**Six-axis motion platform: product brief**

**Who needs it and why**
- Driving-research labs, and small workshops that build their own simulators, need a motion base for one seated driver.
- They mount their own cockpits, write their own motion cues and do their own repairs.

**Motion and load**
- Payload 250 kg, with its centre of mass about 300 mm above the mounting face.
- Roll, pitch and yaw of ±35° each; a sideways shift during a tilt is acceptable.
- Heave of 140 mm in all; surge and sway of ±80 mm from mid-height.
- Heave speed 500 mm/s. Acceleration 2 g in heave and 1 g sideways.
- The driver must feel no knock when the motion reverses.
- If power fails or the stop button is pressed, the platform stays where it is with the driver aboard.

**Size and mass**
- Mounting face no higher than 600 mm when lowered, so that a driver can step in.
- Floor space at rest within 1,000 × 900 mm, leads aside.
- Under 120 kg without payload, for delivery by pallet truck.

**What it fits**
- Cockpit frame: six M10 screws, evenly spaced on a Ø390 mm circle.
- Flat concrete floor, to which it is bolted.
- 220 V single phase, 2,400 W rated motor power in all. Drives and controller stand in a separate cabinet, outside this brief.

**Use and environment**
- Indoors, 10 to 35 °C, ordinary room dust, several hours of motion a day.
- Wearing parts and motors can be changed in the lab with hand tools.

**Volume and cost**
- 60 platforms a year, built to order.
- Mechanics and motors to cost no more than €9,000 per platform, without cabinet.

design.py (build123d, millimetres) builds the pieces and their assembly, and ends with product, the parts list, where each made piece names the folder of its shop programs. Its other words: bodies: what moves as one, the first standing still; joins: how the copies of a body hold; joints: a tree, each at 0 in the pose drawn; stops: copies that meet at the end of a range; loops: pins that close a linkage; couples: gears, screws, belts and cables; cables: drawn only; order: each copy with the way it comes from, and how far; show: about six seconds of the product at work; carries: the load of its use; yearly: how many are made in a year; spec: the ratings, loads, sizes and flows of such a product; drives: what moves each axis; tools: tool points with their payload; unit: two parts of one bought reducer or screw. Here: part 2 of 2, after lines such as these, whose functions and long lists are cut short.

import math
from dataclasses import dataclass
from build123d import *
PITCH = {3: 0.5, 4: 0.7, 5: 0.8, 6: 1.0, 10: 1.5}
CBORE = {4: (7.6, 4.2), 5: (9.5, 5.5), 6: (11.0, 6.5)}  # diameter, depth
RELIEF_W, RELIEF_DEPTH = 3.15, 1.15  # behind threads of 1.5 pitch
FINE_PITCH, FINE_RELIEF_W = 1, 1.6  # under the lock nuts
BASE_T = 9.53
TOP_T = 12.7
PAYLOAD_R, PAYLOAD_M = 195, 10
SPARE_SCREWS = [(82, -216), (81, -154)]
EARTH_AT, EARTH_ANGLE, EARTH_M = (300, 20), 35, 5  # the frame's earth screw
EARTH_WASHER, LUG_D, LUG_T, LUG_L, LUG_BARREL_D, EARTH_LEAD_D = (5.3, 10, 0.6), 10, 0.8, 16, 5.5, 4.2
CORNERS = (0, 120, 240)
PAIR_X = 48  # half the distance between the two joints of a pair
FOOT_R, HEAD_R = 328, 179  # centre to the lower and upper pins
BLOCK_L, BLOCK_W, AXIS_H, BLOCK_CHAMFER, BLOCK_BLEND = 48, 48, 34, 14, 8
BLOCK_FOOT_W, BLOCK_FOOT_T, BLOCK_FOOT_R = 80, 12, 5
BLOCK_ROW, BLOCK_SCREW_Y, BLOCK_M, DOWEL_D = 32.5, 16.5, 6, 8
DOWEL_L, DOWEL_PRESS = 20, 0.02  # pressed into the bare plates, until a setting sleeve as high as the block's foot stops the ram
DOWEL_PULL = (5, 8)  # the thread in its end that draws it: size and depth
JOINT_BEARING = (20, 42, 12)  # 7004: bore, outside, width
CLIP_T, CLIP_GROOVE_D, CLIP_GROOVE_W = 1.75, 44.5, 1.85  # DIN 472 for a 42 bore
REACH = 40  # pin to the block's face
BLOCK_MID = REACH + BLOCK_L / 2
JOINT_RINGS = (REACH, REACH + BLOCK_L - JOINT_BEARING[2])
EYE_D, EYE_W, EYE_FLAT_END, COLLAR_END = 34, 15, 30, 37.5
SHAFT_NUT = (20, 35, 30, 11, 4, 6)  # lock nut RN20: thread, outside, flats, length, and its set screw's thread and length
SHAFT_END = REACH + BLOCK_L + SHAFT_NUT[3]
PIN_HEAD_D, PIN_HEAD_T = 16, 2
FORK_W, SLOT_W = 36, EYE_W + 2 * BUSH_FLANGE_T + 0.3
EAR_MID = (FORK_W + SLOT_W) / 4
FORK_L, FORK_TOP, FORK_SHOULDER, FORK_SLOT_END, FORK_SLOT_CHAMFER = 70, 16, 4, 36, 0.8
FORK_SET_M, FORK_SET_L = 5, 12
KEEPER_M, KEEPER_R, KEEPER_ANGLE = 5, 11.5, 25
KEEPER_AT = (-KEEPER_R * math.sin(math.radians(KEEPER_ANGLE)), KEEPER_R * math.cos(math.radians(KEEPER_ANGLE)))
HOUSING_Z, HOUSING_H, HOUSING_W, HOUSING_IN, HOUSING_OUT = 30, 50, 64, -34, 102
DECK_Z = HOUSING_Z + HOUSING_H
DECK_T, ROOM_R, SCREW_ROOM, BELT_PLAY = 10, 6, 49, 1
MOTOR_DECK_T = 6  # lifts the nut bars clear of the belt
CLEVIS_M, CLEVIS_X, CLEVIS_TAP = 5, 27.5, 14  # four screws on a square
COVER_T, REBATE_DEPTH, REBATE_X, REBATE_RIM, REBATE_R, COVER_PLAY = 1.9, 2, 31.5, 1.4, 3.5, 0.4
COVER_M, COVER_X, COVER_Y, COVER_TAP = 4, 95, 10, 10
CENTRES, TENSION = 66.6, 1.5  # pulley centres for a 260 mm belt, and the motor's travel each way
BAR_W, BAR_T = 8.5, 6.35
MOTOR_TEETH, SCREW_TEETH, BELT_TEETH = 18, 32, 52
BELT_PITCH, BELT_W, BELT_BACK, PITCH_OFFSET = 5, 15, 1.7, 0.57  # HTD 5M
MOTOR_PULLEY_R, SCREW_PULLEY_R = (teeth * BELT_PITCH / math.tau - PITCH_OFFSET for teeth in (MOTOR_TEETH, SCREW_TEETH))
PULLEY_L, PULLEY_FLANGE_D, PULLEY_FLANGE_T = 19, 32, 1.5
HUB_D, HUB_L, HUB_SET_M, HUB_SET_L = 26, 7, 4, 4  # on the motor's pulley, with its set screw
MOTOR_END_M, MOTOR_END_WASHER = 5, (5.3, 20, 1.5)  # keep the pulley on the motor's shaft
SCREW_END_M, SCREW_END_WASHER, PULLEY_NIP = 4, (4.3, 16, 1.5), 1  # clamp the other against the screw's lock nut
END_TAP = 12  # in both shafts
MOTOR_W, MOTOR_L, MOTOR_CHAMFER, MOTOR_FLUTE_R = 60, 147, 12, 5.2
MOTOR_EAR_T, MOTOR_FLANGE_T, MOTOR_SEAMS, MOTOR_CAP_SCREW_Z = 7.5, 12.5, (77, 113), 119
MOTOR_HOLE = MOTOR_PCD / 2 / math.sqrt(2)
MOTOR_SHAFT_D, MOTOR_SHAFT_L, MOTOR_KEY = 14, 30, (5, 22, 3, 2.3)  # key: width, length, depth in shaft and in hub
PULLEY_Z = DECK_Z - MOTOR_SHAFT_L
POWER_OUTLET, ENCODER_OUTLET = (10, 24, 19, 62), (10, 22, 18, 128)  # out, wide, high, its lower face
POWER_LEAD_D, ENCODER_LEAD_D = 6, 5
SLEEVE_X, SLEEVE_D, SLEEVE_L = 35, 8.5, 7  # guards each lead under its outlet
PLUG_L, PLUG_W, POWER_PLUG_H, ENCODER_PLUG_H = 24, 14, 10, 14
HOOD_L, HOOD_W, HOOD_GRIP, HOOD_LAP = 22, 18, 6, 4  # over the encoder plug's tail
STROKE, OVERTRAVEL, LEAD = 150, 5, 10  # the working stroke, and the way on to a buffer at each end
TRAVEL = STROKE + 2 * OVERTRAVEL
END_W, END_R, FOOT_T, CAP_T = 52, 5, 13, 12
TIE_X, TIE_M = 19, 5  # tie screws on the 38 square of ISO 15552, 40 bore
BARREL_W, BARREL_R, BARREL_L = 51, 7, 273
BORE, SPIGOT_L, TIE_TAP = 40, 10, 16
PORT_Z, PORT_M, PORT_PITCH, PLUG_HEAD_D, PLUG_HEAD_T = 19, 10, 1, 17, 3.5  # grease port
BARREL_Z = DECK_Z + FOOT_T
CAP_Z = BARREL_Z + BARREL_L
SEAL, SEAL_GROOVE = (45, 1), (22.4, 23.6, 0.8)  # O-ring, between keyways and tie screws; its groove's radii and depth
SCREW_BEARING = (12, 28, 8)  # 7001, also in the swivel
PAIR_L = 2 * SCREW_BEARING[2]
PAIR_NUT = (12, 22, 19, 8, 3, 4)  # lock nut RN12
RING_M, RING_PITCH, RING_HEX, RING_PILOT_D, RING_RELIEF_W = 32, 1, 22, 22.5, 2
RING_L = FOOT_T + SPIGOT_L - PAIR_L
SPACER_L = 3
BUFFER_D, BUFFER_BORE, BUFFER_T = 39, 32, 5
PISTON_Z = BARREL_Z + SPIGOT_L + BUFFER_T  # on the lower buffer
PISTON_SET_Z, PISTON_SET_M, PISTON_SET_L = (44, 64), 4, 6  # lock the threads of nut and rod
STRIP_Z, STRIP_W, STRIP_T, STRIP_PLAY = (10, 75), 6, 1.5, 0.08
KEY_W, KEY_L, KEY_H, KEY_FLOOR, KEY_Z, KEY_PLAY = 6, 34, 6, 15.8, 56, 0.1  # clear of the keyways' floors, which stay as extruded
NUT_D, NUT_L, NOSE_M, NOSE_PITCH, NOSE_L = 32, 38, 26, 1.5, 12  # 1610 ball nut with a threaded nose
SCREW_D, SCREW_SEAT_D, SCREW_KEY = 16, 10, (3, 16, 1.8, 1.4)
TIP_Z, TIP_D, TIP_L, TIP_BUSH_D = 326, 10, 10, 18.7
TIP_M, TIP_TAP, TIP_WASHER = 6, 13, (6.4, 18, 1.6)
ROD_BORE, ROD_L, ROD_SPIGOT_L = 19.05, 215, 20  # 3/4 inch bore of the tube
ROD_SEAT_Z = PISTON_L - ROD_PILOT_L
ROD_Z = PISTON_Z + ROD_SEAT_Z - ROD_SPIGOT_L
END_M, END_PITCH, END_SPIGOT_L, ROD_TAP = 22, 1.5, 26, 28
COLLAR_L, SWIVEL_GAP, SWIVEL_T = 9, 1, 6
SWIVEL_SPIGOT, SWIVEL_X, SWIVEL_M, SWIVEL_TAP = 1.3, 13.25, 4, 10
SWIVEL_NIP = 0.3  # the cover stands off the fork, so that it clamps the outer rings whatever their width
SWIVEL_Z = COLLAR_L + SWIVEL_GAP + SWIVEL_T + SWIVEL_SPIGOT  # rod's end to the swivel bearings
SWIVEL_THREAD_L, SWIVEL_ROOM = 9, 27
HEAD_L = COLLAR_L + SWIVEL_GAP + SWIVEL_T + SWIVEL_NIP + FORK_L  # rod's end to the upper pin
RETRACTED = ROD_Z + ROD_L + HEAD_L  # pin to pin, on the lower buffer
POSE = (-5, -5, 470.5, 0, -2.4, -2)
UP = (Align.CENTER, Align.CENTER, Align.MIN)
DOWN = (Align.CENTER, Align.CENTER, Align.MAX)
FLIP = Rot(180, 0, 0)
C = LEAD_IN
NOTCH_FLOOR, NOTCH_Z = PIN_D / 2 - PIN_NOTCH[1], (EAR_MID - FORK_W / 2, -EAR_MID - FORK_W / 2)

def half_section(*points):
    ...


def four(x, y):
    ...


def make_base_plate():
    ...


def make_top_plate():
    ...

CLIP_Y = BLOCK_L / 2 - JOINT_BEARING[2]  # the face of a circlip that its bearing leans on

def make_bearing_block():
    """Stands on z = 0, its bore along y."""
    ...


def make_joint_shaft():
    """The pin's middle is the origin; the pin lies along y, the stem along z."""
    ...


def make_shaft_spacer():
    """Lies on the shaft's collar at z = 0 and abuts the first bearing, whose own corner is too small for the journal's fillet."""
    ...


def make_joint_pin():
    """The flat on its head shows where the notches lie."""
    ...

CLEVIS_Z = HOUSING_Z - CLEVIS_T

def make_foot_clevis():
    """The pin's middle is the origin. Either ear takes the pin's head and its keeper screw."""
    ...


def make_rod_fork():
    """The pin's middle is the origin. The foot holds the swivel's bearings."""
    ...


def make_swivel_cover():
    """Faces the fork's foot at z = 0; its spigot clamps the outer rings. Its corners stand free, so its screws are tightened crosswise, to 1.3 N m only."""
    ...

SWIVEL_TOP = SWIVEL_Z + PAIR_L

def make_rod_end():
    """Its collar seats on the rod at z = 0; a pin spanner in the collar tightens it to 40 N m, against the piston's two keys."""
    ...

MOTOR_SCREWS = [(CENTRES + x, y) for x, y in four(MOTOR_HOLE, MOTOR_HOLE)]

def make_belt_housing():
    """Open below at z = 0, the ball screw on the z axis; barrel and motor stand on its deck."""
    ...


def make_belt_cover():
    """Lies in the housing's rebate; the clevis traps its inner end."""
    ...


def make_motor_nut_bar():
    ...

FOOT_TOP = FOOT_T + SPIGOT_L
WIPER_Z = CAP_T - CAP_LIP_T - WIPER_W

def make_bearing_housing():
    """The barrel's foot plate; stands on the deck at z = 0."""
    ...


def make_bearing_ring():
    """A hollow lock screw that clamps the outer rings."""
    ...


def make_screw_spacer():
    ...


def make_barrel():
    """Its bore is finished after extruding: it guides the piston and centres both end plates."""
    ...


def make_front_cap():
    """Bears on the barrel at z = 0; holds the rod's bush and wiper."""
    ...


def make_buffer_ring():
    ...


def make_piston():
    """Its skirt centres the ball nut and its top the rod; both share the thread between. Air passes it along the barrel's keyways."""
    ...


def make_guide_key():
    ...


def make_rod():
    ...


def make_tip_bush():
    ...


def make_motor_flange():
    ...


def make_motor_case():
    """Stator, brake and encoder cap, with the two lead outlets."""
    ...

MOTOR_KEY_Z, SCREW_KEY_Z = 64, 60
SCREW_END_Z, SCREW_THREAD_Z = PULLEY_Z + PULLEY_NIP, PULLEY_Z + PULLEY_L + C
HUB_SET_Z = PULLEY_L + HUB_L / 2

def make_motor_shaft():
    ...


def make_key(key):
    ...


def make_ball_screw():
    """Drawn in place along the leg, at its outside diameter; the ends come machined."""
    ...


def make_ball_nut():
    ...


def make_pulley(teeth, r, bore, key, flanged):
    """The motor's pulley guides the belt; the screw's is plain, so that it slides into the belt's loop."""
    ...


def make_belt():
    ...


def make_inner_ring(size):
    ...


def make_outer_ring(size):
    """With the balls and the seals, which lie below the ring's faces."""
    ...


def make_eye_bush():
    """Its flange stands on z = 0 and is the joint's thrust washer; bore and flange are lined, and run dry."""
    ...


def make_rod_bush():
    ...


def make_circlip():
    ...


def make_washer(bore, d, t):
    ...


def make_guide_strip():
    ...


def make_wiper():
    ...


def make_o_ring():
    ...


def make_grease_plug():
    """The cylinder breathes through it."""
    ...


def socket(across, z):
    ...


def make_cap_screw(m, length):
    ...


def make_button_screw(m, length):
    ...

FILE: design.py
def make_set_screw(m, length):
    with BuildPart() as screw:
        revolve(half_section((0, 0), (m, 0), (m, -length, 0.12 * m), (0, -length)), Axis.Z)
        extrude(socket(m / 2, 0), -0.39 * length, mode=Mode.SUBTRACT)
    return screw.part


def make_lock_nut(size):
    """A square bearing nut; the set screw that locks it lies along -x."""
    m, d, across, length, set_m, _ = size
    with BuildPart() as nut:
        revolve(half_section((m, 0), (d, 0, C), (d, length, C), (m, length)), Axis.Z)
        Box(across, across, length, rotation=(0, 0, 45), align=UP, mode=Mode.INTERSECT)
        with Locations(Plane.YZ * Pos(0, length / 2)):
            Cylinder(set_m / 2, d, align=DOWN, mode=Mode.SUBTRACT)
    return nut.part


def make_earth_lug():
    """A ring terminal; its lead leaves along x."""
    with BuildPart() as lug:
        with BuildSketch():
            Circle(LUG_D / 2)
            Rectangle(LUG_L, LUG_BARREL_D / 2, align=(Align.MIN, Align.CENTER))
            Circle(EARTH_WASHER[0] / 2, mode=Mode.SUBTRACT)
        extrude(amount=LUG_T)
        with BuildSketch(Plane.YZ.offset(LUG_L) * Pos(0, LUG_BARREL_D / 2 + 0.1)):
            Circle(LUG_BARREL_D / 2)
        extrude(amount=-LUG_L / 2)
    return lug.part


def make_dowel():
    m, depth = DOWEL_PULL
    with BuildPart() as dowel:
        revolve(half_section((0, 0), (DOWEL_D, 0, 0.8), (DOWEL_D, DOWEL_L, C), (m, DOWEL_L), (m, DOWEL_L - depth), (0, DOWEL_L - depth)), Axis.Z)
    return dowel.part


def make_plug(high, rows):
    """A latching plug, 4.2 mm pitch, keyed by its latch; the lead enters at x = 0."""
    with BuildPart() as plug:
        Box(PLUG_L, PLUG_W, high, align=(Align.MIN, Align.CENTER, Align.MIN))
        chamfer(plug.edges().filter_by(Axis.X), 0.8)
        with BuildSketch(Plane.XZ):
            Polygon((4, high + 2), (10, high + 2), (10, high - 1), (13, high - 1), (13, high + 2), (PLUG_L - 2, high + 2), (PLUG_L - 4, high + 3.2), (4, high + 3.2), align=None)
        extrude(amount=2, both=True)
        with BuildSketch(Plane.YZ.offset(PLUG_L)):
            with Locations((0, high / 2)):
                with GridLocations(4.2, 4.2, 3, rows):
                    Circle(1.4)
        extrude(amount=-8, mode=Mode.SUBTRACT)
    return plug.part


def make_plug_hood():
    """Grips the encoder lead at x = 0 and laps over its plug."""
    with BuildPart() as hood:
        with BuildSketch(Plane.YZ * Pos(0, HOOD_W / 2)):
            RectangleRounded(HOOD_W / 2, HOOD_W / 2, 2)
        with BuildSketch(*[Plane.YZ.offset(x) * Pos(0, HOOD_W / 2) for x in (HOOD_GRIP, HOOD_L)]):
            RectangleRounded(HOOD_W, HOOD_W, 2)
        loft(ruled=True)
        with BuildSketch(Plane.YZ.offset(HOOD_L) * Pos(0, HOOD_W / 2)):
            Rectangle(PLUG_W, ENCODER_PLUG_H)
        extrude(amount=-HOOD_LAP, mode=Mode.SUBTRACT)
    return hood.part


# ---------------------------------------------------------------- kinematics
def platform(pose):
    """The frame of the upper pins; its +y points at the front corner of the top plate."""
    x, y, z, about_x, about_y, about_z = pose
    return Pos(x, y, z) * Rot(0, 0, about_z) * Rot(0, about_y, 0) * Rot(about_x, 0, 0) * Rot(0, 0, 180)


def axes(place):
    plane = Plane(place)
    return plane.x_dir, plane.y_dir, plane.z_dir


def frame(origin, y, z):
    return Plane(origin, x_dir=y.cross(z), z_dir=z).location


@dataclass
class Leg:
    n: int
    side: int  # which joint of its pair
    blocks: tuple  # under the lower and the upper bearing block, y toward its pin
    shafts: tuple  # at the lower and the upper pin, y along the pin, z along the stem
    cylinder: Location  # at the lower pin, z up the leg, x toward the motor
    fork: Location  # at the upper pin
    out: float  # how far the piston is off the lower buffer

    @property
    def rod(self):
        return self.cylinder * Pos(0, 0, self.out)


def legs_at(pose):
    legs = []
    for corner in CORNERS:
        for side in (1, -1):
            low = Rot(0, 0, corner) * Pos(side * PAIR_X, FOOT_R + BLOCK_MID, BASE_T) * Rot(0, 0, 180)
            high = platform(pose) * Rot(0, 0, corner - 60 * side - 180) * Pos(-side * PAIR_X, HEAD_R - BLOCK_MID, AXIS_H) * Rot(0, 180, 0)
            foot, head = ((block * Pos(0, BLOCK_MID, AXIS_H)).position for block in (low, high))
            along = (head - foot).normalized()
            low_stem, high_stem = -axes(low)[1], -axes(high)[1]
            low_pin, high_pin = along.cross(low_stem).normalized(), high_stem.cross(along).normalized()
            legs.append(Leg(len(legs) + 1, side, (low, high), (frame(foot, low_pin, low_stem), frame(head, high_pin, high_stem)),
                            frame(foot, low_pin, along), frame(head, high_pin, along), (head - foot).length - RETRACTED))
    return legs


LEGS = legs_at(POSE)
TOP = platform(POSE) * Pos(0, 0, AXIS_H)
BLOCKS = [leg.blocks[end] for end in (0, 1) for leg in LEGS]
BORES = [block * Pos(0, BLOCK_MID, AXIS_H) * Rot(90, 0, 0) for block in BLOCKS]  # at the pin, z along the stem
SHAFTS = [leg.shafts[end] for end in (0, 1) for leg in LEGS]
ALONG_X = Rot(0, 90, 0)


def sideways(way):
    """Turns z to +y or to -y."""
    return Rot(-90 * way, 0, 0)


def at(z):
    return Pos(0, 0, z)


def locking(size):
    """Where a lock nut's set screw sits, its tip on the thread."""
    return Pos(-size[0] / 2 - size[5], 0, size[3] / 2) * Rot(0, -90, 0)


def rotor(leg):
    return leg.cylinder * Pos(CENTRES, 0)


# ---------------------------------------------------------------- leads: free loops from each motor to its plugs on the floor
LEAD_WAYS = {  # leg: power lead, encoder lead
    1: ([(70, 380, 190), (42, 388, 178), (10, 402, 162), (-4, 424, 132), (61, 493, 39), (74, 530, 7), (80, 565, 5)],
        [(30, 382, 180), (14, 387, 168), (4, 404, 136), (39, 476, 48), (52, 524, 11), (58, 560, 9)]),
    2: ([(-66, 425, 125), (-60, 490, 22), (-64, 530, 5), (-70, 565, 5)],
        [(-82, 418, 125), (-78, 490, 26), (-82, 530, 10), (-88, 560, 9)]),
    3: ([(-382, -109, 180), (-383, -66, 158), (-365, -3, 44), (-295, 31, 17), (-210, 25, 15), (-160, 4, 15), (-135, -40, 14), (-155, -88, 15), (-210, -115, BASE_T + 5)],
        [(-372, -86, 152), (-372, -68, 121), (-390, -80, 40), (-424, -132, 19), (-460, -178, 9), (-490, -205, 9)]),
    4: ([(-327, -251, 135), (-385, -232, 42), (-419, -223, 16), (-435, -211, 7), (-441, -186, 5)],
        [(-316, -272, 128), (-362, -284, 38), (-390, -308, 13), (-404, -345, 9), (-412, -380, 9)]),
    5: ([(322, -272, 132), (330, -290, 55), (310, -300, 22), (283, -322, 8), (255, -346, 5), (230, -356, 5)],
        [(308, -282, 132), (310, -298, 50), (296, -314, 24), (277, -338, 13), (263, -358, 9)]),
    6: ([(410, -115, 140), (474, -71, 73), (466, -65, 29), (447, -53, 9), (439, -24, 7), (448, 25, 5)],
        [(385, -95, 140), (408, -25, 35), (414, 10, 11), (418, 45, 9)]),
}
LEAD_SWING_Z = 120  # above this a lead swings with its motor
LEAD_PASS = {1: (6, 1), 2: (6, 1), 3: (15, -1), 4: (6, 1), 5: (6, -1), 6: (6, 1)}  # how far out and on which side the encoder lead passes the power outlet
EARTH_WAY = [(338, 47, 12), (366, 66, 5), (388, 80, 3)]
EARTH = Pos(*EARTH_AT, BASE_T) * Rot(0, 0, EARTH_ANGLE)


def plug_place(way, high):
    (x0, y0, _), (x, y, z) = way[-2:]
    return Pos(x, y, z - high / 2) * Rot(0, 0, math.degrees(math.atan2(y - y0, x - x0)))


if __name__ == "__main__":
    block, shaft, shaft_spacer, eye_bush, pin = make_bearing_block(), make_joint_shaft(), make_shaft_spacer(), make_eye_bush(), make_joint_pin()
    clevis, fork, swivel_cover, rod_end = make_foot_clevis(), make_rod_fork(), make_swivel_cover(), make_rod_end()
    housing, cover, nut_bar = make_belt_housing(), make_belt_cover(), make_motor_nut_bar()
    foot, ring, spacer, barrel, cap = make_bearing_housing(), make_bearing_ring(), make_screw_spacer(), make_barrel(), make_front_cap()
    rod_bush, buffer, piston, guide_key, rod, tip_bush = make_rod_bush(), make_buffer_ring(), make_piston(), make_guide_key(), make_rod(), make_tip_bush()
    motor_flange, motor_case, motor_shaft, belt = make_motor_flange(), make_motor_case(), make_motor_shaft(), make_belt()
    motor_pulley = make_pulley(MOTOR_TEETH, MOTOR_PULLEY_R, MOTOR_SHAFT_D, MOTOR_KEY, flanged=True)
    screw_pulley = make_pulley(SCREW_TEETH, SCREW_PULLEY_R, SCREW_SEAT_D, SCREW_KEY, flanged=False)
    motor_washer, screw_washer = make_washer(*MOTOR_END_WASHER), make_washer(*SCREW_END_WASHER)
    motor_key, screw_key, ball_screw, ball_nut = make_key(MOTOR_KEY), make_key(SCREW_KEY), make_ball_screw(), make_ball_nut()
    big_inner, big_outer = make_inner_ring(JOINT_BEARING), make_outer_ring(JOINT_BEARING)
    small_inner, small_outer = make_inner_ring(SCREW_BEARING), make_outer_ring(SCREW_BEARING)
    circlip, tip_washer, dowel, lug = make_circlip(), make_washer(*TIP_WASHER), make_dowel(), make_earth_lug()
    strip, wiper, o_ring, grease_plug = make_guide_strip(), make_wiper(), make_o_ring(), make_grease_plug()
    shaft_nut, pair_nut = make_lock_nut(SHAFT_NUT), make_lock_nut(PAIR_NUT)
    m4x10, m4x12, m5x10, m5x20, m5x30, m6x12, m6x14, m10x20 = (make_cap_screw(*size) for size in ((4, 10), (4, 12), (5, 10), (5, 20), (5, 30), (6, 12), (6, 14), (10, 20)))
    cover_screw, keeper = make_button_screw(COVER_M, 10), make_button_screw(KEEPER_M, 8)
    set_3x4, set_4x4, set_4x6, set_5x12 = (make_set_screw(*size) for size in ((3, 4), (4, 4), (4, 6), (5, 12)))
    power_plug, encoder_plug, hood = make_plug(POWER_PLUG_H, 2), make_plug(ENCODER_PLUG_H, 3), make_plug_hood()

    pair = (0, SCREW_BEARING[2])
    swivel = SWIVEL_Z - HEAD_L
    assembly = Compound(children=[
        Location() * make_base_plate(),  # Base plate-1
        TOP * make_top_plate(),  # Top plate-1
        *[TOP * Pos(-x, -y, TOP_T + PAYLOAD_M) * FLIP * m10x20 for x, y in SPARE_SCREWS],  # Payload screw
        *[place * block for place in BLOCKS],  # Bearing block
        *[place * Pos(x, y, BLOCK_FOOT_T - CBORE[BLOCK_M][1]) * m6x14 for place in BLOCKS for x, y in four(BLOCK_ROW, BLOCK_SCREW_Y)],  # Block screw
        *[place * Pos(x, 0, BLOCK_FOOT_T - DOWEL_L) * dowel for place in BLOCKS for x in (BLOCK_ROW, -BLOCK_ROW)],  # Dowel
        *[place * at(z) * circlip for place in BORES for z in (BLOCK_MID - CLIP_Y, BLOCK_MID + CLIP_Y - CLIP_T)],  # Circlip
        *[place * at(z) * big_outer for place in BORES for z in JOINT_RINGS],  # Joint bearing outer
        *[place * at(z) * big_inner for place in SHAFTS for z in JOINT_RINGS],  # Joint bearing inner
        *[place * shaft for place in SHAFTS],  # Joint shaft
        *[place * at(COLLAR_END) * shaft_spacer for place in SHAFTS],  # Shaft spacer
        *[place * at(REACH + BLOCK_L) * shaft_nut for place in SHAFTS],  # Shaft nut
        *[place * at(REACH + BLOCK_L) * locking(SHAFT_NUT) * set_4x6 for place in SHAFTS],  # Shaft nut screw
        *[place * sideways(way) * at(EYE_W / 2) * eye_bush for place in SHAFTS for way in (1, -1)],  # Eye bush
        *[leg.cylinder * sideways(-leg.side) * at(FORK_W / 2 - PIN_HEAD_T) * Rot(0, 0, -90 * leg.side) * pin for leg in LEGS],  # Joint pin
        *[leg.fork * sideways(-leg.side) * at(FORK_W / 2) * pin for leg in LEGS],  # Joint pin
        *[leg.cylinder * Pos(KEEPER_AT[0], 0, KEEPER_AT[1]) * sideways(-leg.side) * at(FORK_W / 2) * keeper for leg in LEGS],  # Keeper screw
        *[leg.cylinder * clevis for leg in LEGS],  # Foot clevis
        *[leg.cylinder * Pos(x, y, CLEVIS_Z) * FLIP * m5x20 for leg in LEGS for x, y in four(CLEVIS_X, CLEVIS_X)],  # Clevis screw
        *[leg.cylinder * at(HOUSING_Z) * housing for leg in LEGS],  # Belt housing
        *[leg.cylinder * at(HOUSING_Z + REBATE_DEPTH - COVER_T) * cover for leg in LEGS],  # Belt cover
        *[leg.cylinder * Pos(COVER_X, y, HOUSING_Z + REBATE_DEPTH - COVER_T) * FLIP * cover_screw for leg in LEGS for y in (COVER_Y, -COVER_Y)],  # Cover screw
        *[leg.cylinder * Pos(CENTRES, 0, DECK_Z) * motor_flange for leg in LEGS],  # Motor flange
        *[leg.cylinder * Pos(CENTRES, 0, DECK_Z) * motor_case for leg in LEGS],  # Motor case
        *[rotor(leg) * at(DECK_Z) * motor_shaft for leg in LEGS],  # Motor shaft
        *[rotor(leg) * Pos(MOTOR_SHAFT_D / 2 - MOTOR_KEY[2], 0, MOTOR_KEY_Z) * ALONG_X * motor_key for leg in LEGS],  # Motor key
        *[rotor(leg) * at(PULLEY_Z) * motor_pulley for leg in LEGS],  # Motor pulley
        *[rotor(leg) * Pos(MOTOR_SHAFT_D / 2 - MOTOR_KEY[2] + MOTOR_KEY[0] + HUB_SET_L, 0, PULLEY_Z + HUB_SET_Z) * ALONG_X * set_4x4 for leg in LEGS],  # Motor pulley screw
        *[rotor(leg) * at(PULLEY_Z - MOTOR_END_WASHER[2]) * motor_washer for leg in LEGS],  # Motor end washer
        *[rotor(leg) * at(PULLEY_Z - MOTOR_END_WASHER[2]) * FLIP * m5x10 for leg in LEGS],  # Motor end screw
        *[leg.cylinder * Pos(x, y, DECK_Z + MOTOR_EAR_T) * m5x20 for leg in LEGS for x, y in MOTOR_SCREWS],  # Motor screw
        *[leg.cylinder * Pos(CENTRES, y, DECK_Z - MOTOR_DECK_T - BAR_T) * nut_bar for leg in LEGS for y in (MOTOR_HOLE, -MOTOR_HOLE)],  # Motor nut bar
        *[leg.cylinder * at(PULLEY_Z + (PULLEY_L - BELT_W) / 2) * belt for leg in LEGS],  # Belt
        *[leg.cylinder * at(PULLEY_Z) * screw_pulley for leg in LEGS],  # Screw pulley
        *[leg.cylinder * Pos(SCREW_SEAT_D / 2 - SCREW_KEY[2], 0, SCREW_KEY_Z) * ALONG_X * screw_key for leg in LEGS],  # Screw key
        *[leg.cylinder * at(PULLEY_Z - SCREW_END_WASHER[2]) * screw_washer for leg in LEGS],  # Screw pulley washer
        *[leg.cylinder * at(PULLEY_Z - SCREW_END_WASHER[2]) * FLIP * m4x12 for leg in LEGS],  # Screw pulley screw
        *[leg.cylinder * ball_screw for leg in LEGS],  # Ball screw
        *[leg.cylinder * at(DECK_Z - SPACER_L) * FLIP * pair_nut for leg in LEGS],  # Screw nut
        *[leg.cylinder * at(DECK_Z - SPACER_L) * FLIP * locking(PAIR_NUT) * set_3x4 for leg in LEGS],  # Screw nut screw
        *[leg.cylinder * at(DECK_Z - SPACER_L) * spacer for leg in LEGS],  # Screw spacer
        *[leg.cylinder * at(DECK_Z + z) * small_outer for leg in LEGS for z in pair],  # Screw bearing outer
        *[leg.cylinder * at(DECK_Z + z) * small_inner for leg in LEGS for z in pair],  # Screw bearing inner
        *[leg.cylinder * at(DECK_Z) * foot for leg in LEGS],  # Bearing housing
        *[leg.cylinder * at(DECK_Z + PAIR_L) * ring for leg in LEGS],  # Bearing ring
        *[leg.cylinder * Pos(x, y, DECK_Z - DECK_T + CBORE[TIE_M][1]) * FLIP * m5x30 for leg in LEGS for x, y in four(TIE_X, TIE_X)],  # Tie screw
        *[leg.cylinder * at(z) * o_ring for leg in LEGS for z in (BARREL_Z - SEAL_GROOVE[2] / 2, CAP_Z + SEAL_GROOVE[2] / 2)],  # Barrel seal
        *[leg.cylinder * at(z) * buffer for leg in LEGS for z in (PISTON_Z - BUFFER_T, CAP_Z - SPIGOT_L - BUFFER_T)],  # Buffer ring
        *[leg.cylinder * at(BARREL_Z) * barrel for leg in LEGS],  # Barrel
        *[leg.cylinder * Pos(0, -BARREL_W / 2, BARREL_Z + PORT_Z) * sideways(-1) * grease_plug for leg in LEGS],  # Grease plug
        *[leg.cylinder * at(CAP_Z) * cap for leg in LEGS],  # Front cap
        *[leg.cylinder * Pos(x, y, CAP_Z + CAP_T - CBORE[TIE_M][1]) * m5x20 for leg in LEGS for x, y in four(TIE_X, TIE_X)],  # Cap screw
        *[leg.cylinder * at(CAP_Z - SPIGOT_L) * rod_bush for leg in LEGS],  # Rod bush
        *[leg.cylinder * at(CAP_Z + WIPER_Z) * wiper for leg in LEGS],  # Rod wiper
        *[leg.cylinder * at(TIP_Z) * tip_bush for leg in LEGS],  # Tip bush
        *[leg.cylinder * at(TIP_Z + TIP_L) * tip_washer for leg in LEGS],  # Tip washer
        *[leg.cylinder * at(TIP_Z + TIP_L + TIP_WASHER[2]) * m6x12 for leg in LEGS],  # Tip screw
        *[leg.rod * at(PISTON_Z) * ball_nut for leg in LEGS],  # Ball nut
        *[leg.rod * at(PISTON_Z) * piston for leg in LEGS],  # Piston
        *[leg.rod * Pos(0, NOSE_M / 2 + PISTON_SET_L, PISTON_Z + z) * sideways(1) * set_4x6 for leg in LEGS for z in PISTON_SET_Z],  # Piston screw
        *[leg.rod * at(PISTON_Z + z + 0.1) * strip for leg in LEGS for z in STRIP_Z],  # Guide strip
        *[leg.rod * Rot(0, 0, angle) * Pos(KEY_FLOOR, 0, PISTON_Z + KEY_Z) * ALONG_X * guide_key for leg in LEGS for angle in (0, 180)],  # Guide key
        *[leg.rod * at(ROD_Z) * rod for leg in LEGS],  # Rod
        *[leg.rod * at(ROD_Z + ROD_L) * rod_end for leg in LEGS],  # Rod end
        *[leg.rod * at(RETRACTED + swivel + z) * small_inner for leg in LEGS for z in pair],  # Swivel bearing inner
        *[leg.fork * at(swivel + z) * small_outer for leg in LEGS for z in pair],  # Swivel bearing outer
        *[leg.rod * at(RETRACTED + swivel + PAIR_L) * pair_nut for leg in LEGS],  # Swivel nut
        *[leg.rod * at(RETRACTED + swivel + PAIR_L) * locking(PAIR_NUT) * set_3x4 for leg in LEGS],  # Swivel nut screw
        *[leg.fork * at(-FORK_L - SWIVEL_NIP) * swivel_cover for leg in LEGS],  # Swivel cover
        *[leg.fork * Pos(x, y, CBORE[SWIVEL_M][1] - FORK_L - SWIVEL_NIP - SWIVEL_T) * FLIP * m4x10 for leg in LEGS for x, y in four(SWIVEL_X, SWIVEL_X)],  # Swivel screw
        *[leg.fork * fork for leg in LEGS],  # Rod fork
        *[leg.fork * Pos(NOTCH_FLOOR + FORK_SET_L, y, 0) * ALONG_X * set_5x12 for leg in LEGS for y in (EAR_MID, -EAR_MID)],  # Pin screw
        *[plug_place(LEAD_WAYS[leg.n][0], POWER_PLUG_H) * power_plug for leg in LEGS],  # Power plug
        *[plug_place(LEAD_WAYS[leg.n][1], HOOD_W) * hood for leg in LEGS],  # Plug hood
        *[plug_place(LEAD_WAYS[leg.n][1], ENCODER_PLUG_H) * Pos(HOOD_L - HOOD_LAP, 0) * encoder_plug for leg in LEGS],  # Encoder plug
        EARTH * make_washer(*EARTH_WASHER),  # Earth washer-1
        EARTH * at(EARTH_WASHER[2]) * lug,  # Earth lug-1
        EARTH * at(EARTH_WASHER[2] + LUG_T) * m5x10,  # Earth screw-1
        plug_place(EARTH_WAY, 2 * EARTH_WAY[-1][2]) * Pos(LUG_L, 0) * Rot(0, 0, 180) * lug,  # Earth lug-2
    ])


# ---------------------------------------------------------------- the product
def listed(vector):
    return [round(v, 6) for v in vector]


def point(place, x=0, y=0, z=0):
    return listed((place * Pos(x, y, z)).position)


def way(place, x=0, y=0, z=0):
    return listed(sum((axis * k for axis, k in zip(axes(place), (x, y, z))), Vector()).normalized())


def copies(name, n, each=1):
    """The copies of a piece on the n-th leg or joint."""
    return [f"{name}-{(n - 1) * each + k + 1}" for k in range(each)]


def of(n, *pieces):
    return [copy for piece in pieces for copy in (copies(piece, n) if isinstance(piece, str) else copies(piece[0], n, piece[1]))]


def thread(male, d, pitch, z0, z1):
    return {"male": male, "d": d, "pitch": pitch, "from": [0, 0, z0], "to": [0, 0, z1]}


def made(material, finish, **more):
    return {"material": material, "finish": finish, **more}


def lock_nut(size):
    m, d, _, length, set_m, _ = size
    locking_hole = {"male": False, "d": set_m, "pitch": PITCH[set_m], "from": [-m / 2, 0, length / 2], "to": [-d / 2, 0, length / 2]}
    return {"bought": f"bearing lock nut RN{m}, M{m}x{FINE_PITCH}", "material": "steel", "finish": BLACK_STEEL, "threads": [thread(False, m, FINE_PITCH, 0, length), locking_hole]}


BLACK_STEEL, BRIGHT = "blackened steel", "aluminium"
RATED_TORQUE, PEAK_TORQUE, BRAKE_TORQUE, EFFICIENCY = 1.27, 3.8, 2, 0.9  # N m at the motor; of belt and screw together
THRUST = math.tau * SCREW_TEETH / MOTOR_TEETH / (LEAD / 1000) * EFFICIENCY  # N at the rod for each N m
MOTOR = (f"AC servo motor 400 W 220 V, 3000 rpm rated, 6000 rpm at most, {RATED_TORQUE} N m rated, {PEAK_TORQUE} N m peak, 60 flange, "
         f"with 24 V brake of {BRAKE_TORQUE} N m and 17 bit multi-turn absolute encoder")
SCREW = "ball screw 1610 C7 with threaded-nose nut, face spanner holes, ends machined"
BIG_BEARING = "angular contact ball bearing 7004 AC 2RS 20x42x12"
SMALL_BEARING = "angular contact ball bearing 7001 AC 2RS 12x28x8, matched for back-to-back pairs"
ENCODER_PLUG = "encoder plug 9-way, latching, with hood"

MADE = {
    "Base plate": made("mild steel S235", "#1b1c22 paint"),
    "Top plate": made("mild steel S235", "#7c7772 paint"),
    "Bearing block": made("steel C45", BLACK_STEEL),
    "Joint shaft": made("alloy steel 42CrMo4", BLACK_STEEL, threads=[thread(True, SHAFT_NUT[0], FINE_PITCH, REACH + BLOCK_L, SHAFT_END)]),  # bar as sold, about 30 HRC
    "Shaft spacer": made("free-cutting steel 11SMnPb30", BLACK_STEEL),
    "Joint pin": made("case-hardening steel 16MnCr5", "steel"),
    "Foot clevis": made("steel C45", BLACK_STEEL),
    "Belt housing": made("aluminium 6061-T6", "#1c1e23 anodised"),
    "Belt cover": made("aluminium 5052-H32", "#1c1e23 anodised"),
    "Motor nut bar": made("mild steel S235", "zinc steel"),
    "Bearing housing": made("aluminium 6061-T6", BRIGHT),
    "Bearing ring": made("free-cutting steel 11SMnPb30", BLACK_STEEL, threads=[thread(True, RING_M, RING_PITCH, 0, RING_L)]),
    "Screw spacer": made("free-cutting steel 11SMnPb30", "steel"),
    "Barrel": made("aluminium 6063-T6", BRIGHT),
    "Front cap": made("aluminium 6061-T6", BRIGHT),
    "Buffer ring": made("rubber NBR", "black rubber"),
    "Piston": made("aluminium 7075-T6", BRIGHT, threads=[thread(False, NOSE_M, NOSE_PITCH, NUT_L, ROD_SEAT_Z)]),
    "Guide key": made("acetal (POM)", "white plastic"),
    "Rod": made("steel C45", "chrome", threads=[thread(True, NOSE_M, NOSE_PITCH, 0, ROD_SPIGOT_L - RELIEF_W), thread(False, END_M, END_PITCH, ROD_L - ROD_TAP, ROD_L)]),
    "Tip bush": made("acetal (POM)", "white plastic"),
    "Rod end": made("alloy steel 42CrMo4", "chrome", threads=[thread(True, END_M, END_PITCH, -END_SPIGOT_L, -RELIEF_W),
                                                              thread(True, PAIR_NUT[0], FINE_PITCH, SWIVEL_TOP, SWIVEL_TOP + SWIVEL_THREAD_L)]),
    "Swivel cover": made("steel C45", BLACK_STEEL),
    "Rod fork": made("steel C45", BLACK_STEEL),
}
MADE["Bearing housing"]["threads"] = [thread(False, RING_M, RING_PITCH, PAIR_L, FOOT_TOP)]

# Every screw but the earth screw, and the threads of bearing ring, ball nut, rod and rod end, go in with medium threadlocker.
BOUGHT = {
    "Motor flange": {"bought": MOTOR, "material": "aluminium", "finish": BRIGHT, "grams": 120},
    "Motor case": {"bought": MOTOR, "material": "aluminium", "finish": "#15171b paint", "grams": 1440},
    "Motor shaft": {"bought": MOTOR, "material": "steel", "finish": "steel", "grams": 140,
                    "threads": [thread(False, MOTOR_END_M, PITCH[MOTOR_END_M], -MOTOR_SHAFT_L, END_TAP - MOTOR_SHAFT_L)]},
    "Ball screw": {"bought": SCREW, "material": "hardened steel", "finish": "steel", "grams": 375,
                   "threads": [thread(True, PAIR_NUT[0], FINE_PITCH, SCREW_THREAD_Z, DECK_Z - 2), thread(False, TIP_M, PITCH[TIP_M], TIP_Z + TIP_L - TIP_TAP, TIP_Z + TIP_L),
                               thread(False, SCREW_END_M, PITCH[SCREW_END_M], SCREW_END_Z, SCREW_END_Z + END_TAP)]},
    "Ball nut": {"bought": SCREW, "material": "hardened steel", "finish": "steel", "grams": 190, "threads": [thread(True, NOSE_M, NOSE_PITCH, NUT_L, NUT_L + NOSE_L)]},
    "Motor pulley": {"bought": f"timing pulley HTD 5M {MOTOR_TEETH} teeth for 15 mm belt, two flanges and hub, bore 14 with keyway", "material": "steel", "finish": "steel",
                     "threads": [{"male": False, "d": HUB_SET_M, "pitch": PITCH[HUB_SET_M], "from": [MOTOR_SHAFT_D / 2 + MOTOR_KEY[3], 0, HUB_SET_Z], "to": [HUB_D / 2, 0, HUB_SET_Z]}]},
    "Screw pulley": {"bought": f"timing pulley HTD 5M {SCREW_TEETH} teeth for 15 mm belt, no flanges, bore 10 with keyway", "material": "aluminium", "finish": BRIGHT},
    "Belt": {"bought": f"timing belt HTD {BELT_TEETH * BELT_PITCH}-5M-15", "material": "rubber CR", "finish": "black rubber"},
    "Motor end washer": {"bought": "large washer 5.3x20x1.5", "material": "steel", "finish": "zinc steel"},
    "Screw pulley washer": {"bought": "large washer 4.3x16x1.5", "material": "steel", "finish": "zinc steel"},
    "Motor key": {"bought": "parallel key DIN 6885 A 5x5x22", "material": "steel", "finish": "steel"},
    "Screw key": {"bought": "parallel key DIN 6885 A 3x3x16", "material": "steel", "finish": "steel"},
    "Joint bearing outer": {"bought": BIG_BEARING, "material": "bearing steel", "finish": "steel", "grams": 45},
    "Joint bearing inner": {"bought": BIG_BEARING, "material": "bearing steel", "finish": "steel", "grams": 23},
    **{f"{where} bearing {ring}": {"bought": SMALL_BEARING, "material": "bearing steel", "finish": "steel", "grams": grams} for where in ("Screw", "Swivel") for ring, grams in (("outer", 15), ("inner", 7))},

    "Eye bush": {"bought": "self-lubricating flanged bush ISO 3547, 12x14x7, flange 20, PTFE-lined bronze", "material": "bronze", "finish": "bronze"},
    "Rod bush": {"bought": "self-lubricating bush ISO 3547, 30x34x12, PTFE-lined bronze", "material": "bronze", "finish": "bronze"},
    "Circlip": {"bought": "internal circlip DIN 472 42x1.75", "material": "spring steel", "finish": BLACK_STEEL, "flexible": True},
    "Shaft nut": lock_nut(SHAFT_NUT), "Screw nut": lock_nut(PAIR_NUT), "Swivel nut": lock_nut(PAIR_NUT),
    "Guide strip": {"bought": "piston guide strip PTFE-bronze 5.8x1.5, cut to length", "material": "PTFE", "finish": "brown plastic", "flexible": True},
    "Rod wiper": {"bought": "rod wiper DHS 30x38x5/6.5 polyurethane", "material": "TPU", "finish": "black rubber"},
    "Barrel seal": {"bought": "ORING 45x1", "material": "rubber NBR"},
    "Grease plug": {"bought": "breather plug M10x1 with dust filter, polyamide", "material": "PA6", "finish": "#e8c62a plastic", "threads": [thread(True, PORT_M, PORT_PITCH, 0, -5)]},
    "Power plug": {"bought": "motor plug 6-way 600 V 13 A, latching", "material": "PA6 V0", "finish": "black plastic", "grams": 8},
    "Encoder plug": {"bought": ENCODER_PLUG, "material": "PA6 V0", "finish": "white plastic", "grams": 6},
    "Plug hood": {"bought": ENCODER_PLUG, "material": "PA6 V0", "finish": "black plastic", "grams": 5},
    "Dowel": {"bought": f"dowel pin with internal thread ISO 8735, {DOWEL_D} m6 x {DOWEL_L}", "material": "hardened steel", "finish": "steel"},
    "Payload screw": {"bought": "ISO4762 M10x20", "finish": BLACK_STEEL, "prop": True},
    "Tip washer": {"bought": "large washer ISO 7093, 6.4x18x1.6", "material": "steel", "finish": "zinc steel"},
    "Earth washer": {"bought": "serrated lock washer DIN 6798 A 5.3", "material": "spring steel", "finish": "zinc steel"},
    "Earth lug": {"bought": "crimp ring terminal M5 for 4 mm2", "material": "copper", "finish": "tin"},
    "Earth screw": {"bought": "ISO4762 M5x10"},
    "Keeper screw": {"bought": "ISO7380 M5x8", "finish": "steel"},
    "Cap screw": {"bought": "ISO4762 M5x20", "finish": "zinc steel"},
    **{name: {"bought": size, "finish": BLACK_STEEL} for name, size in {
        "Shaft nut screw": "ISO4026 M4x6", "Screw nut screw": "ISO4026 M3x4", "Swivel nut screw": "ISO4026 M3x4",
        "Block screw": "ISO4762 M6x14", "Clevis screw": "ISO4762 M5x20", "Motor screw": "ISO4762 M5x20", "Tie screw": "ISO4762 M5x30",
        "Motor end screw": "ISO4762 M5x10", "Tip screw": "ISO4762 M6x12", "Swivel screw": "ISO4762 M4x10", "Cover screw": "ISO7380 M4x10",
        "Motor pulley screw": "ISO4026 M4x4", "Screw pulley screw": "ISO4762 M4x12", "Piston screw": "ISO4026 M4x6", "Pin screw": "ISO4026 M5x12"}.items()},
}

BLOCK_SET = ("Bearing block", ("Block screw", 4), ("Dowel", 2), ("Circlip", 2), ("Joint bearing outer", 2))
SHAFT_SET = ("Joint shaft", "Shaft spacer", ("Joint bearing inner", 2), "Shaft nut", "Shaft nut screw", ("Eye bush", 2))


def bodies():
    found = {"base": ["Base plate-1", *[copy for leg in LEGS for copy in of(leg.n, *BLOCK_SET)]],
             "platform": ["Top plate-1", *copies("Payload screw", 1, 2), *[copy for leg in LEGS for copy in of(leg.n + 6, *BLOCK_SET)]]}
    for n in range(1, 7):
        found[f"foot shaft {n}"] = of(n, *SHAFT_SET)
        found[f"cylinder {n}"] = of(n, "Belt housing", "Foot clevis", "Joint pin", "Keeper screw", ("Clevis screw", 4), "Belt cover", ("Cover screw", 2), "Motor flange", "Motor case",
                                    ("Motor screw", 4), ("Motor nut bar", 2), "Belt", "Bearing housing", "Bearing ring", ("Screw bearing outer", 2), ("Tie screw", 4),
                                    ("Barrel seal", 2), ("Buffer ring", 2), "Barrel", "Grease plug", "Front cap", ("Cap screw", 4), "Rod bush", "Rod wiper")
        found[f"rotor {n}"] = of(n, "Motor shaft", "Motor key", "Motor pulley", "Motor pulley screw", "Motor end washer", "Motor end screw")
        found[f"spindle {n}"] = of(n, "Ball screw", "Screw pulley", "Screw key", "Screw pulley washer", "Screw pulley screw", "Screw nut", "Screw nut screw", "Screw spacer",
                                   ("Screw bearing inner", 2), "Tip bush", "Tip washer", "Tip screw")
        found[f"rod {n}"] = of(n, "Rod", "Piston", "Ball nut", ("Piston screw", 2), ("Guide strip", 2), ("Guide key", 2), "Rod end", ("Swivel bearing inner", 2), "Swivel nut", "Swivel nut screw")
        found[f"fork {n}"] = of(n, "Rod fork", "Swivel cover", ("Swivel screw", 4), ("Swivel bearing outer", 2), ("Pin screw", 2)) + of(n + 6, "Joint pin")
        found[f"head shaft {n}"] = of(n + 6, *SHAFT_SET)
    return found


def joins():
    found = [[screw, "Top plate-1", "rests"] for screw in copies("Payload screw", 1, 2)]
    for n in range(1, 13):
        found += [[bush, f"Joint shaft-{n}", "press"] for bush in copies("Eye bush", n, 2)]
        found += [[dowel, "Base plate-1" if n <= 6 else "Top plate-1", "press"] for dowel in copies("Dowel", n, 2)]
    for n in range(1, 7):
        lower, upper = copies("Buffer ring", n, 2)
        found += [[f"Rod bush-{n}", f"Front cap-{n}", "press"], [lower, f"Bearing housing-{n}", "glue"], [upper, f"Front cap-{n}", "glue"]]
    return found


def hinge(name, on, moves, place, axis, **more):
    return {"name": name, "type": "hinge", "on": on, "moves": moves, "at": point(place), "axis": way(place, *axis), **more}


def travel(leg, margin=0):
    """From buffer to buffer, or so far short of each."""
    return [round(margin - leg.out, 3), round(TRAVEL - margin - leg.out, 3)]


# The universal joints don't turn all round; the closed loops set them. At full tilt, yaw and shift they run through -19 to 2 degrees
# (foot roll), 13 to 35 (foot pitch), -18 to 67 (head roll) and -29 to 44 (head pitch); the fork clears the block by 4 mm there,
# and would meet it at -36. They are listed without ranges
# The stroke that full tilt needs also spans mixes of leg lengths that are singular or close a joint. So the controller moves poses only,
# in jogging too, and refuses one beyond those angles or outside the working stroke. A drive that strays 1 mm from its command stops all six.
def joints():
    found, y, z = [], (0, 1, 0), (0, 0, 1)
    for leg in LEGS:
        n = leg.n
        found += [
            hinge(f"foot roll {n}", "base", f"foot shaft {n}", leg.shafts[0], z),
            hinge(f"foot pitch {n}", f"foot shaft {n}", f"cylinder {n}", leg.cylinder, y),
            {"name": f"leg {n}", "type": "slide", "on": f"cylinder {n}", "moves": f"rod {n}", "at": point(leg.cylinder, z=CAP_Z), "axis": way(leg.cylinder, *z), "range": travel(leg, OVERTRAVEL)},
            hinge(f"screw {n}", f"cylinder {n}", f"spindle {n}", leg.cylinder * at(DECK_Z), z),
            hinge(f"motor {n}", f"cylinder {n}", f"rotor {n}", rotor(leg) * at(DECK_Z), z),
            hinge(f"swivel {n}", f"rod {n}", f"fork {n}", leg.fork * at(-FORK_L), z),
            hinge(f"head pitch {n}", f"fork {n}", f"head shaft {n}", leg.fork, y),
        ]
    return [*found, hinge("head roll 1", "head shaft 1", "platform", LEGS[0].shafts[1], z)]


def put(pieces, place, direction, distance):
    return {"put": pieces, "from": way(place, *direction), "travel": distance}


def lead_in(pieces, place, *moves):
    return {"put": pieces, "path": [listed(Vector(point(place, *move)) - place.position) for move in moves]}


def joint_steps(n):
    """Builds the n-th bearing block with its shaft."""
    place, near, far = SHAFTS[n - 1], (0, 0, -1), (0, 0, 1)
    clips, outers, inners, bushes = (copies(name, n, 2) for name in ("Circlip", "Joint bearing outer", "Joint bearing inner", "Eye bush"))
    return {"group": f"joint {n}", "steps": [
        {"put": of(n, "Bearing block")}, put(clips[:1], place, near, 20), put(clips[1:], place, far, 20),
        put([outers[0], inners[0]], place, near, 20), put([outers[1], inners[1]], place, far, 20),
        {"group": f"eye {n}", "steps": [{"put": of(n, "Joint shaft")}, put(bushes[:1], place, (0, 1, 0), 25), put(bushes[1:], place, (0, -1, 0), 25),
                                        put(of(n, "Shaft spacer"), place, far, 70)]},  # chamfer first
        put([f"@eye {n}"], place, near, 70), put(of(n, "Shaft nut"), place, far, 20), put(of(n, "Shaft nut screw"), place, (-1, 0, 0), 15)]}


def cylinder_steps(leg):
    """Builds a servo cylinder, from its bearing housing up and then down to its clevis."""
    n, c, up, down = leg.n, leg.cylinder, (0, 0, 1), (0, 0, -1)
    outers, inners, seals, buffers, piston_screws, keys, swivel_outers, swivel_inners = (
        copies(name, n, 2) for name in ("Screw bearing outer", "Screw bearing inner", "Barrel seal", "Buffer ring", "Piston screw", "Guide key", "Swivel bearing outer", "Swivel bearing inner"))
    return {"group": f"servo cylinder {n}", "steps": [
        {"put": of(n, "Bearing housing")}, put([outers[0], inners[0]], c, up, 30), put([outers[1], inners[1]], c, up, 30),
        put(of(n, "Bearing ring"), c, up, 15), put(buffers[:1], c, up, 10), put(seals[:1], c, up, 20),
        {"group": f"nut and piston {n}", "steps": [  # a face spanner holds the nut, a pin spanner turns the piston
            {"put": of(n, "Ball screw", "Ball nut")}, put(of(n, "Piston"), c, up, 250), put(piston_screws[:1], c, (0, 1, 0), 15)]},
        put([f"@nut and piston {n}"], c, up, 70), put(of(n, "Screw spacer"), c, down, 40), put(of(n, "Screw nut"), c, down, 35),
        put(of(n, "Screw nut screw"), c, (-1, 0, 0), 25), put(of(n, "Screw key"), c, (1, 0, 0), 30),
        put(keys[:1], c, (1, 0, 0), 15), put(keys[1:], c, (-1, 0, 0), 15),
        {"put": copies("Guide strip", n, 2), "in_place": "wound"},
        put(of(n, "Tip bush"), c, up, 15), put(of(n, "Tip washer"), c, up, 10), put(of(n, "Tip screw"), c, up, 20),  # against a spanner on the screw's lock nut
        put(of(n, "Rod"), c, up, 210), put(piston_screws[1:], c, (0, 1, 0), 15), put(of(n, "Barrel"), c, up, 320), put(of(n, "Grease plug"), c, (0, -1, 0), 15),
        {"group": f"cap {n}", "steps": [{"put": of(n, "Front cap")}, put(of(n, "Rod bush"), c, down, 20), put(of(n, "Rod wiper"), c, up, 12),
                                        put(seals[1:], c, down, 20), put(buffers[1:], c, down, 10)]},
        put([f"@cap {n}"], c, up, 60), put(copies("Cap screw", n, 4), c, up, 50),
        put(of(n, "Belt housing"), c, down, 40), put(copies("Tie screw", n, 4), c, down, 80),
        {"group": f"drive {n}", "steps": [{"put": of(n, "Motor flange", "Motor case", "Motor shaft")}, put(of(n, "Motor key"), rotor(leg), (1, 0, 0), 40),
                                          put(of(n, "Motor pulley"), c, down, 30), put(of(n, "Motor end washer"), c, down, 10), put(of(n, "Motor end screw"), c, down, 15),
                                          put(of(n, "Motor pulley screw"), rotor(leg), (1, 0, 0), 40)]},
        put([f"@drive {n}"], c, up, 45),
        put(copies("Motor nut bar", n, 2), c, down, 50), put(copies("Motor screw", n, 4), c, up, 170),  # with a 200 mm bit, down the motor's flutes
        {"put": of(n, "Belt"), "in_place": "wound"},  # hung slack over the motor's pulley; the screw's slides into its loop, then the motor is drawn out and tightened
        put(of(n, "Screw pulley"), c, down, 45), put(of(n, "Screw pulley washer"), c, down, 25), put(of(n, "Screw pulley screw"), c, down, 35),  # the brake holds it, through the belt
        put(of(n, "Belt cover"), c, down, 10), put(copies("Cover screw", n, 2), c, down, 15),
        put(of(n, "Foot clevis"), c, down, 10), put(copies("Clevis screw", n, 4), c, down, 55),
        {"group": f"swivel head {n}", "steps": [
            {"put": of(n, "Rod end")}, put(of(n, "Swivel cover"), c, up, 40), put([swivel_outers[0], swivel_inners[0]], c, up, 30),
            put([swivel_outers[1], swivel_inners[1]], c, up, 30), put(of(n, "Swivel nut"), c, up, 15), put(of(n, "Swivel nut screw"), c, (-1, 0, 0), 25),
            put(of(n, "Rod fork"), c, up, 35), put(copies("Swivel screw", n, 4), c, down, 40)]},
        put([f"@swivel head {n}"], c, up, 35)]}


def plate_steps(name, blocks):
    """A plate gets its dowels on the press, while it is bare."""
    return [{"put": [name]}, *[put(copies("Dowel", n, 2), BLOCKS[n - 1], (0, 0, 1), 15) for n in blocks]]


def order():
    """The legs are limp until the top plate is on. So they are built into a setting jig: three frames, bolted to the base's edge anchor
    holes, each with cradles for two barrels and nests for their upper blocks. The plate's dowels slip into the blocks that it holds,
    and when their screws are tight the frames are drawn off outward."""
    steps, up = plate_steps("Base plate-1", range(1, 7)), (0, 0, 1)
    for n, block in enumerate(BLOCKS[:6], 1):
        steps += [joint_steps(n), put([f"@joint {n}"], block, up, 70), put(copies("Block screw", n, 4), block, up, 60)]
    for leg in LEGS:
        n, outward = leg.n, (0, -leg.side, 0)
        steps += [cylinder_steps(leg), put([f"@servo cylinder {n}"], leg.cylinder, up, 50),
                  put(of(n, "Joint pin"), leg.cylinder, outward, 40), put(of(n, "Keeper screw"), leg.cylinder, outward, 15),
                  joint_steps(n + 6), put([f"@joint {n + 6}"], leg.fork, up, 50),
                  lead_in(of(n + 6, "Joint pin"), leg.fork, (0, -leg.side * 40, 0), (120, 0, 0)), put(copies("Pin screw", n, 2), leg.fork, (1, 0, 0), 20)]
    steps += [{"group": "top plate", "steps": plate_steps("Top plate-1", range(7, 13))}, put(["@top plate"], TOP, up, 40),
              *[lead_in(copies("Block screw", n, 4), block, (0, 0, 70), (0, -70, 0)) for n, block in enumerate(BLOCKS[6:], 7)]]
    return [*steps, put(copies("Payload screw", 1, 2), TOP, up, 20),
            *[put([copy], EARTH, up, 20) for copy in ("Earth washer-1", "Earth lug-1", "Earth screw-1", "Earth lug-2")],
            *[put(of(leg.n, "Power plug", "Encoder plug", "Plug hood"), Location(), up, 20) for leg in LEGS]]


def lead(leg, d, on_leg, on_floor):
    """A lead down the motor's outer face, then in a free loop to its plug."""
    points = [Vector(point(leg.cylinder, *p)) for p in on_leg] + [Vector(p) for p in on_floor]
    ways = [points[min(k + 1, len(points) - 1)] - points[max(k - 1, 0)] for k in range(len(points))]
    ways[0] = Vector(way(leg.cylinder, z=-1))
    return {"d": d, "finish": "black rubber",
            "through": [[f"cylinder {leg.n}" if p.Z > LEAD_SWING_Z else "base", listed(p), listed(w.normalized())] for p, w in zip(points, ways)]}


def cables():
    face, found = CENTRES + MOTOR_W / 2, []
    for leg in LEGS:
        power, encoder = LEAD_WAYS[leg.n]
        out, side = LEAD_PASS[leg.n]
        y = side * (POWER_OUTLET[1] / 2 + ENCODER_LEAD_D)
        found += [lead(leg, POWER_LEAD_D, [(CENTRES + SLEEVE_X, 0, DECK_Z + POWER_OUTLET[3] - SLEEVE_L)], power),
                  lead(leg, ENCODER_LEAD_D, [(CENTRES + SLEEVE_X, 0, DECK_Z + ENCODER_OUTLET[3] - SLEEVE_L), (face + out, y, DECK_Z + POWER_OUTLET[3] + 12), (face + 8, y, DECK_Z + 35)], encoder)]
    lug = point(EARTH, LUG_L, 0, EARTH_WASHER[2] + LUG_BARREL_D / 2)
    earth = {"d": EARTH_LEAD_D, "finish": "#7fae2a plastic", "through": [["base", list(p), way(EARTH, x=1)] for p in (lug, *EARTH_WAY)]}
    return [*found, earth]


def move(seconds, *pose):
    return {"move": {f"leg {now.n}": round(then.out - now.out, 2) for now, then in zip(LEGS, legs_at(pose))}, "seconds": seconds}


MID, HIGH = 545, 619  # height of the upper pins at half stroke, and near the top
TILT = YAW = 35  # each way
NOSE_UP, NOSE_DOWN, ROLLED = (0, -14, 520), (0, 45, 555), (60.5, -24, 534.4)  # where the working stroke lets the platform tilt fully

product = {
    "name": "Six-axis Stewart motion platform",
    "yearly": 60,
    "pieces": {**{name: {"folder": name.lower().replace(" ", "_"), **piece} for name, piece in MADE.items()}, **BOUGHT},
    "bodies": bodies(),
    "joins": joins(),
    "joints": joints(),
    "loops": [{"between": [f"head shaft {leg.n}", "platform"], "at": point(leg.shafts[1], z=z + JOINT_BEARING[2] / 2), "axis": way(leg.shafts[1], z=1)}
              for leg in LEGS[1:] for z in JOINT_RINGS],  # one at each of the block's two bearings
    "stops": [{"joint": f"leg {leg.n}", "at": end, "between": [f"Piston-{leg.n}", buffer]} for leg in LEGS for end, buffer in zip(travel(leg), copies("Buffer ring", leg.n, 2))],
    "couples": [couple for n in range(1, 7) for couple in (
        {"follows": f"screw {n}", "drive": f"leg {n}", "ratio": -360 / LEAD, "between": of(n, "Ball screw", "Ball nut"), "unit": True},
        {"follows": f"motor {n}", "drive": f"screw {n}", "between": of(n, "Motor pulley", "Screw pulley"), "belt": f"Belt-{n}"})],
    # The 18:32 belt and the 10 mm lead give 1277 N rated and 3820 N peak; 500 mm/s is 5330 rpm at the motor, and a brake holds 2480 N.
    # With 250 kg a leg bears 500 N when level, 940 N at full yaw or shift and 1190 N at full tilt; 2 g of heave asks 3150 N, and the peak gives 1.2 g sideways.
    # At full tilt each 100 mm of the load's height adds 500 N. The controller is given the load's mass and height, and keeps a leg's standing
    # load under 1650 N, two thirds of what its brake holds: 250 kg tilts fully with its centre up to 90 mm high, 28 degrees at 200 and 24 at 300.
    # Moves slow down ahead of the working stroke's ends; from full speed the peak stops a leg in about the length of the overtravel.
    "drives": [{"joint": f"leg {n}", "by": of(n, "Motor case", "Motor shaft"), "rated": round(RATED_TORQUE * THRUST), "peak": round(PEAK_TORQUE * THRUST), "speed": 500, "brake": True}
               for n in range(1, 7)],
    "tools": [{"on": "Top plate-1", "at": point(TOP, z=TOP_T), "payload_kg": 250}],
    "carries": [{"on": ["Top plate-1"], "newtons": 2450}],
    # The control cabinet stands apart. Its rails, and what each lead carries to motor n:
    #   220 V single phase, through a 25 A breaker, filter and contactor: servo drive n with its braking resistor, 2.8 A rated and 8.4 A peak; power lead, U V W and earth, 0.5 mm2
    #   24 V, 4 A supply, through the brake output of drive n: brake, 0.45 A; power lead, two more cores
    #   5 V, 0.2 A from drive n: encoder; encoder lead, supply pair, data pair, battery pair and screen
    #   Earth bar: the frame, by the 4 mm2 lead on the base's earth screw
    #   Each drive's current limit and thermal model guard its motor against overload.
    #   The legs carry no switches: each drive has its own travel limits, on the absolute encoder. After a lost count or a belt change it
    #   only homes: all six legs creep down together at 5 mm/s, with limited torque, onto their lower buffers.
    #   The latching stop button drops the contactor and the 24 V rail: all six brakes close, and the drives short their motors' windings.
    "cables": cables(),
    "order": order(),
    "show": [move(0.7, 0, 0, HIGH, 0, 0, 0),  # heave
             move(0.7, *NOSE_UP, -TILT, 0, 0), move(0.7, *NOSE_DOWN, TILT, 0, 0),  # pitch
             move(0.7, *ROLLED, 0, -TILT, 0), move(0.7, -ROLLED[0], *ROLLED[1:], 0, TILT, 0),  # roll
             move(0.6, 0, 0, MID, 0, 0, YAW), move(0.6, 0, 0, MID, 0, 0, -YAW),  # yaw
             move(0.5, 90, 0, MID, 0, 0, 0), move(0.5, 0, -90, MID, 0, 0, 0),  # sway and surge
             move(0.6, *POSE)],
    # It stands by itself, and is bolted to the floor through the base's twelve anchor holes before it runs.
    "spec": {"grams": 98000,
             "volts": 220, "watts": 2400},
}
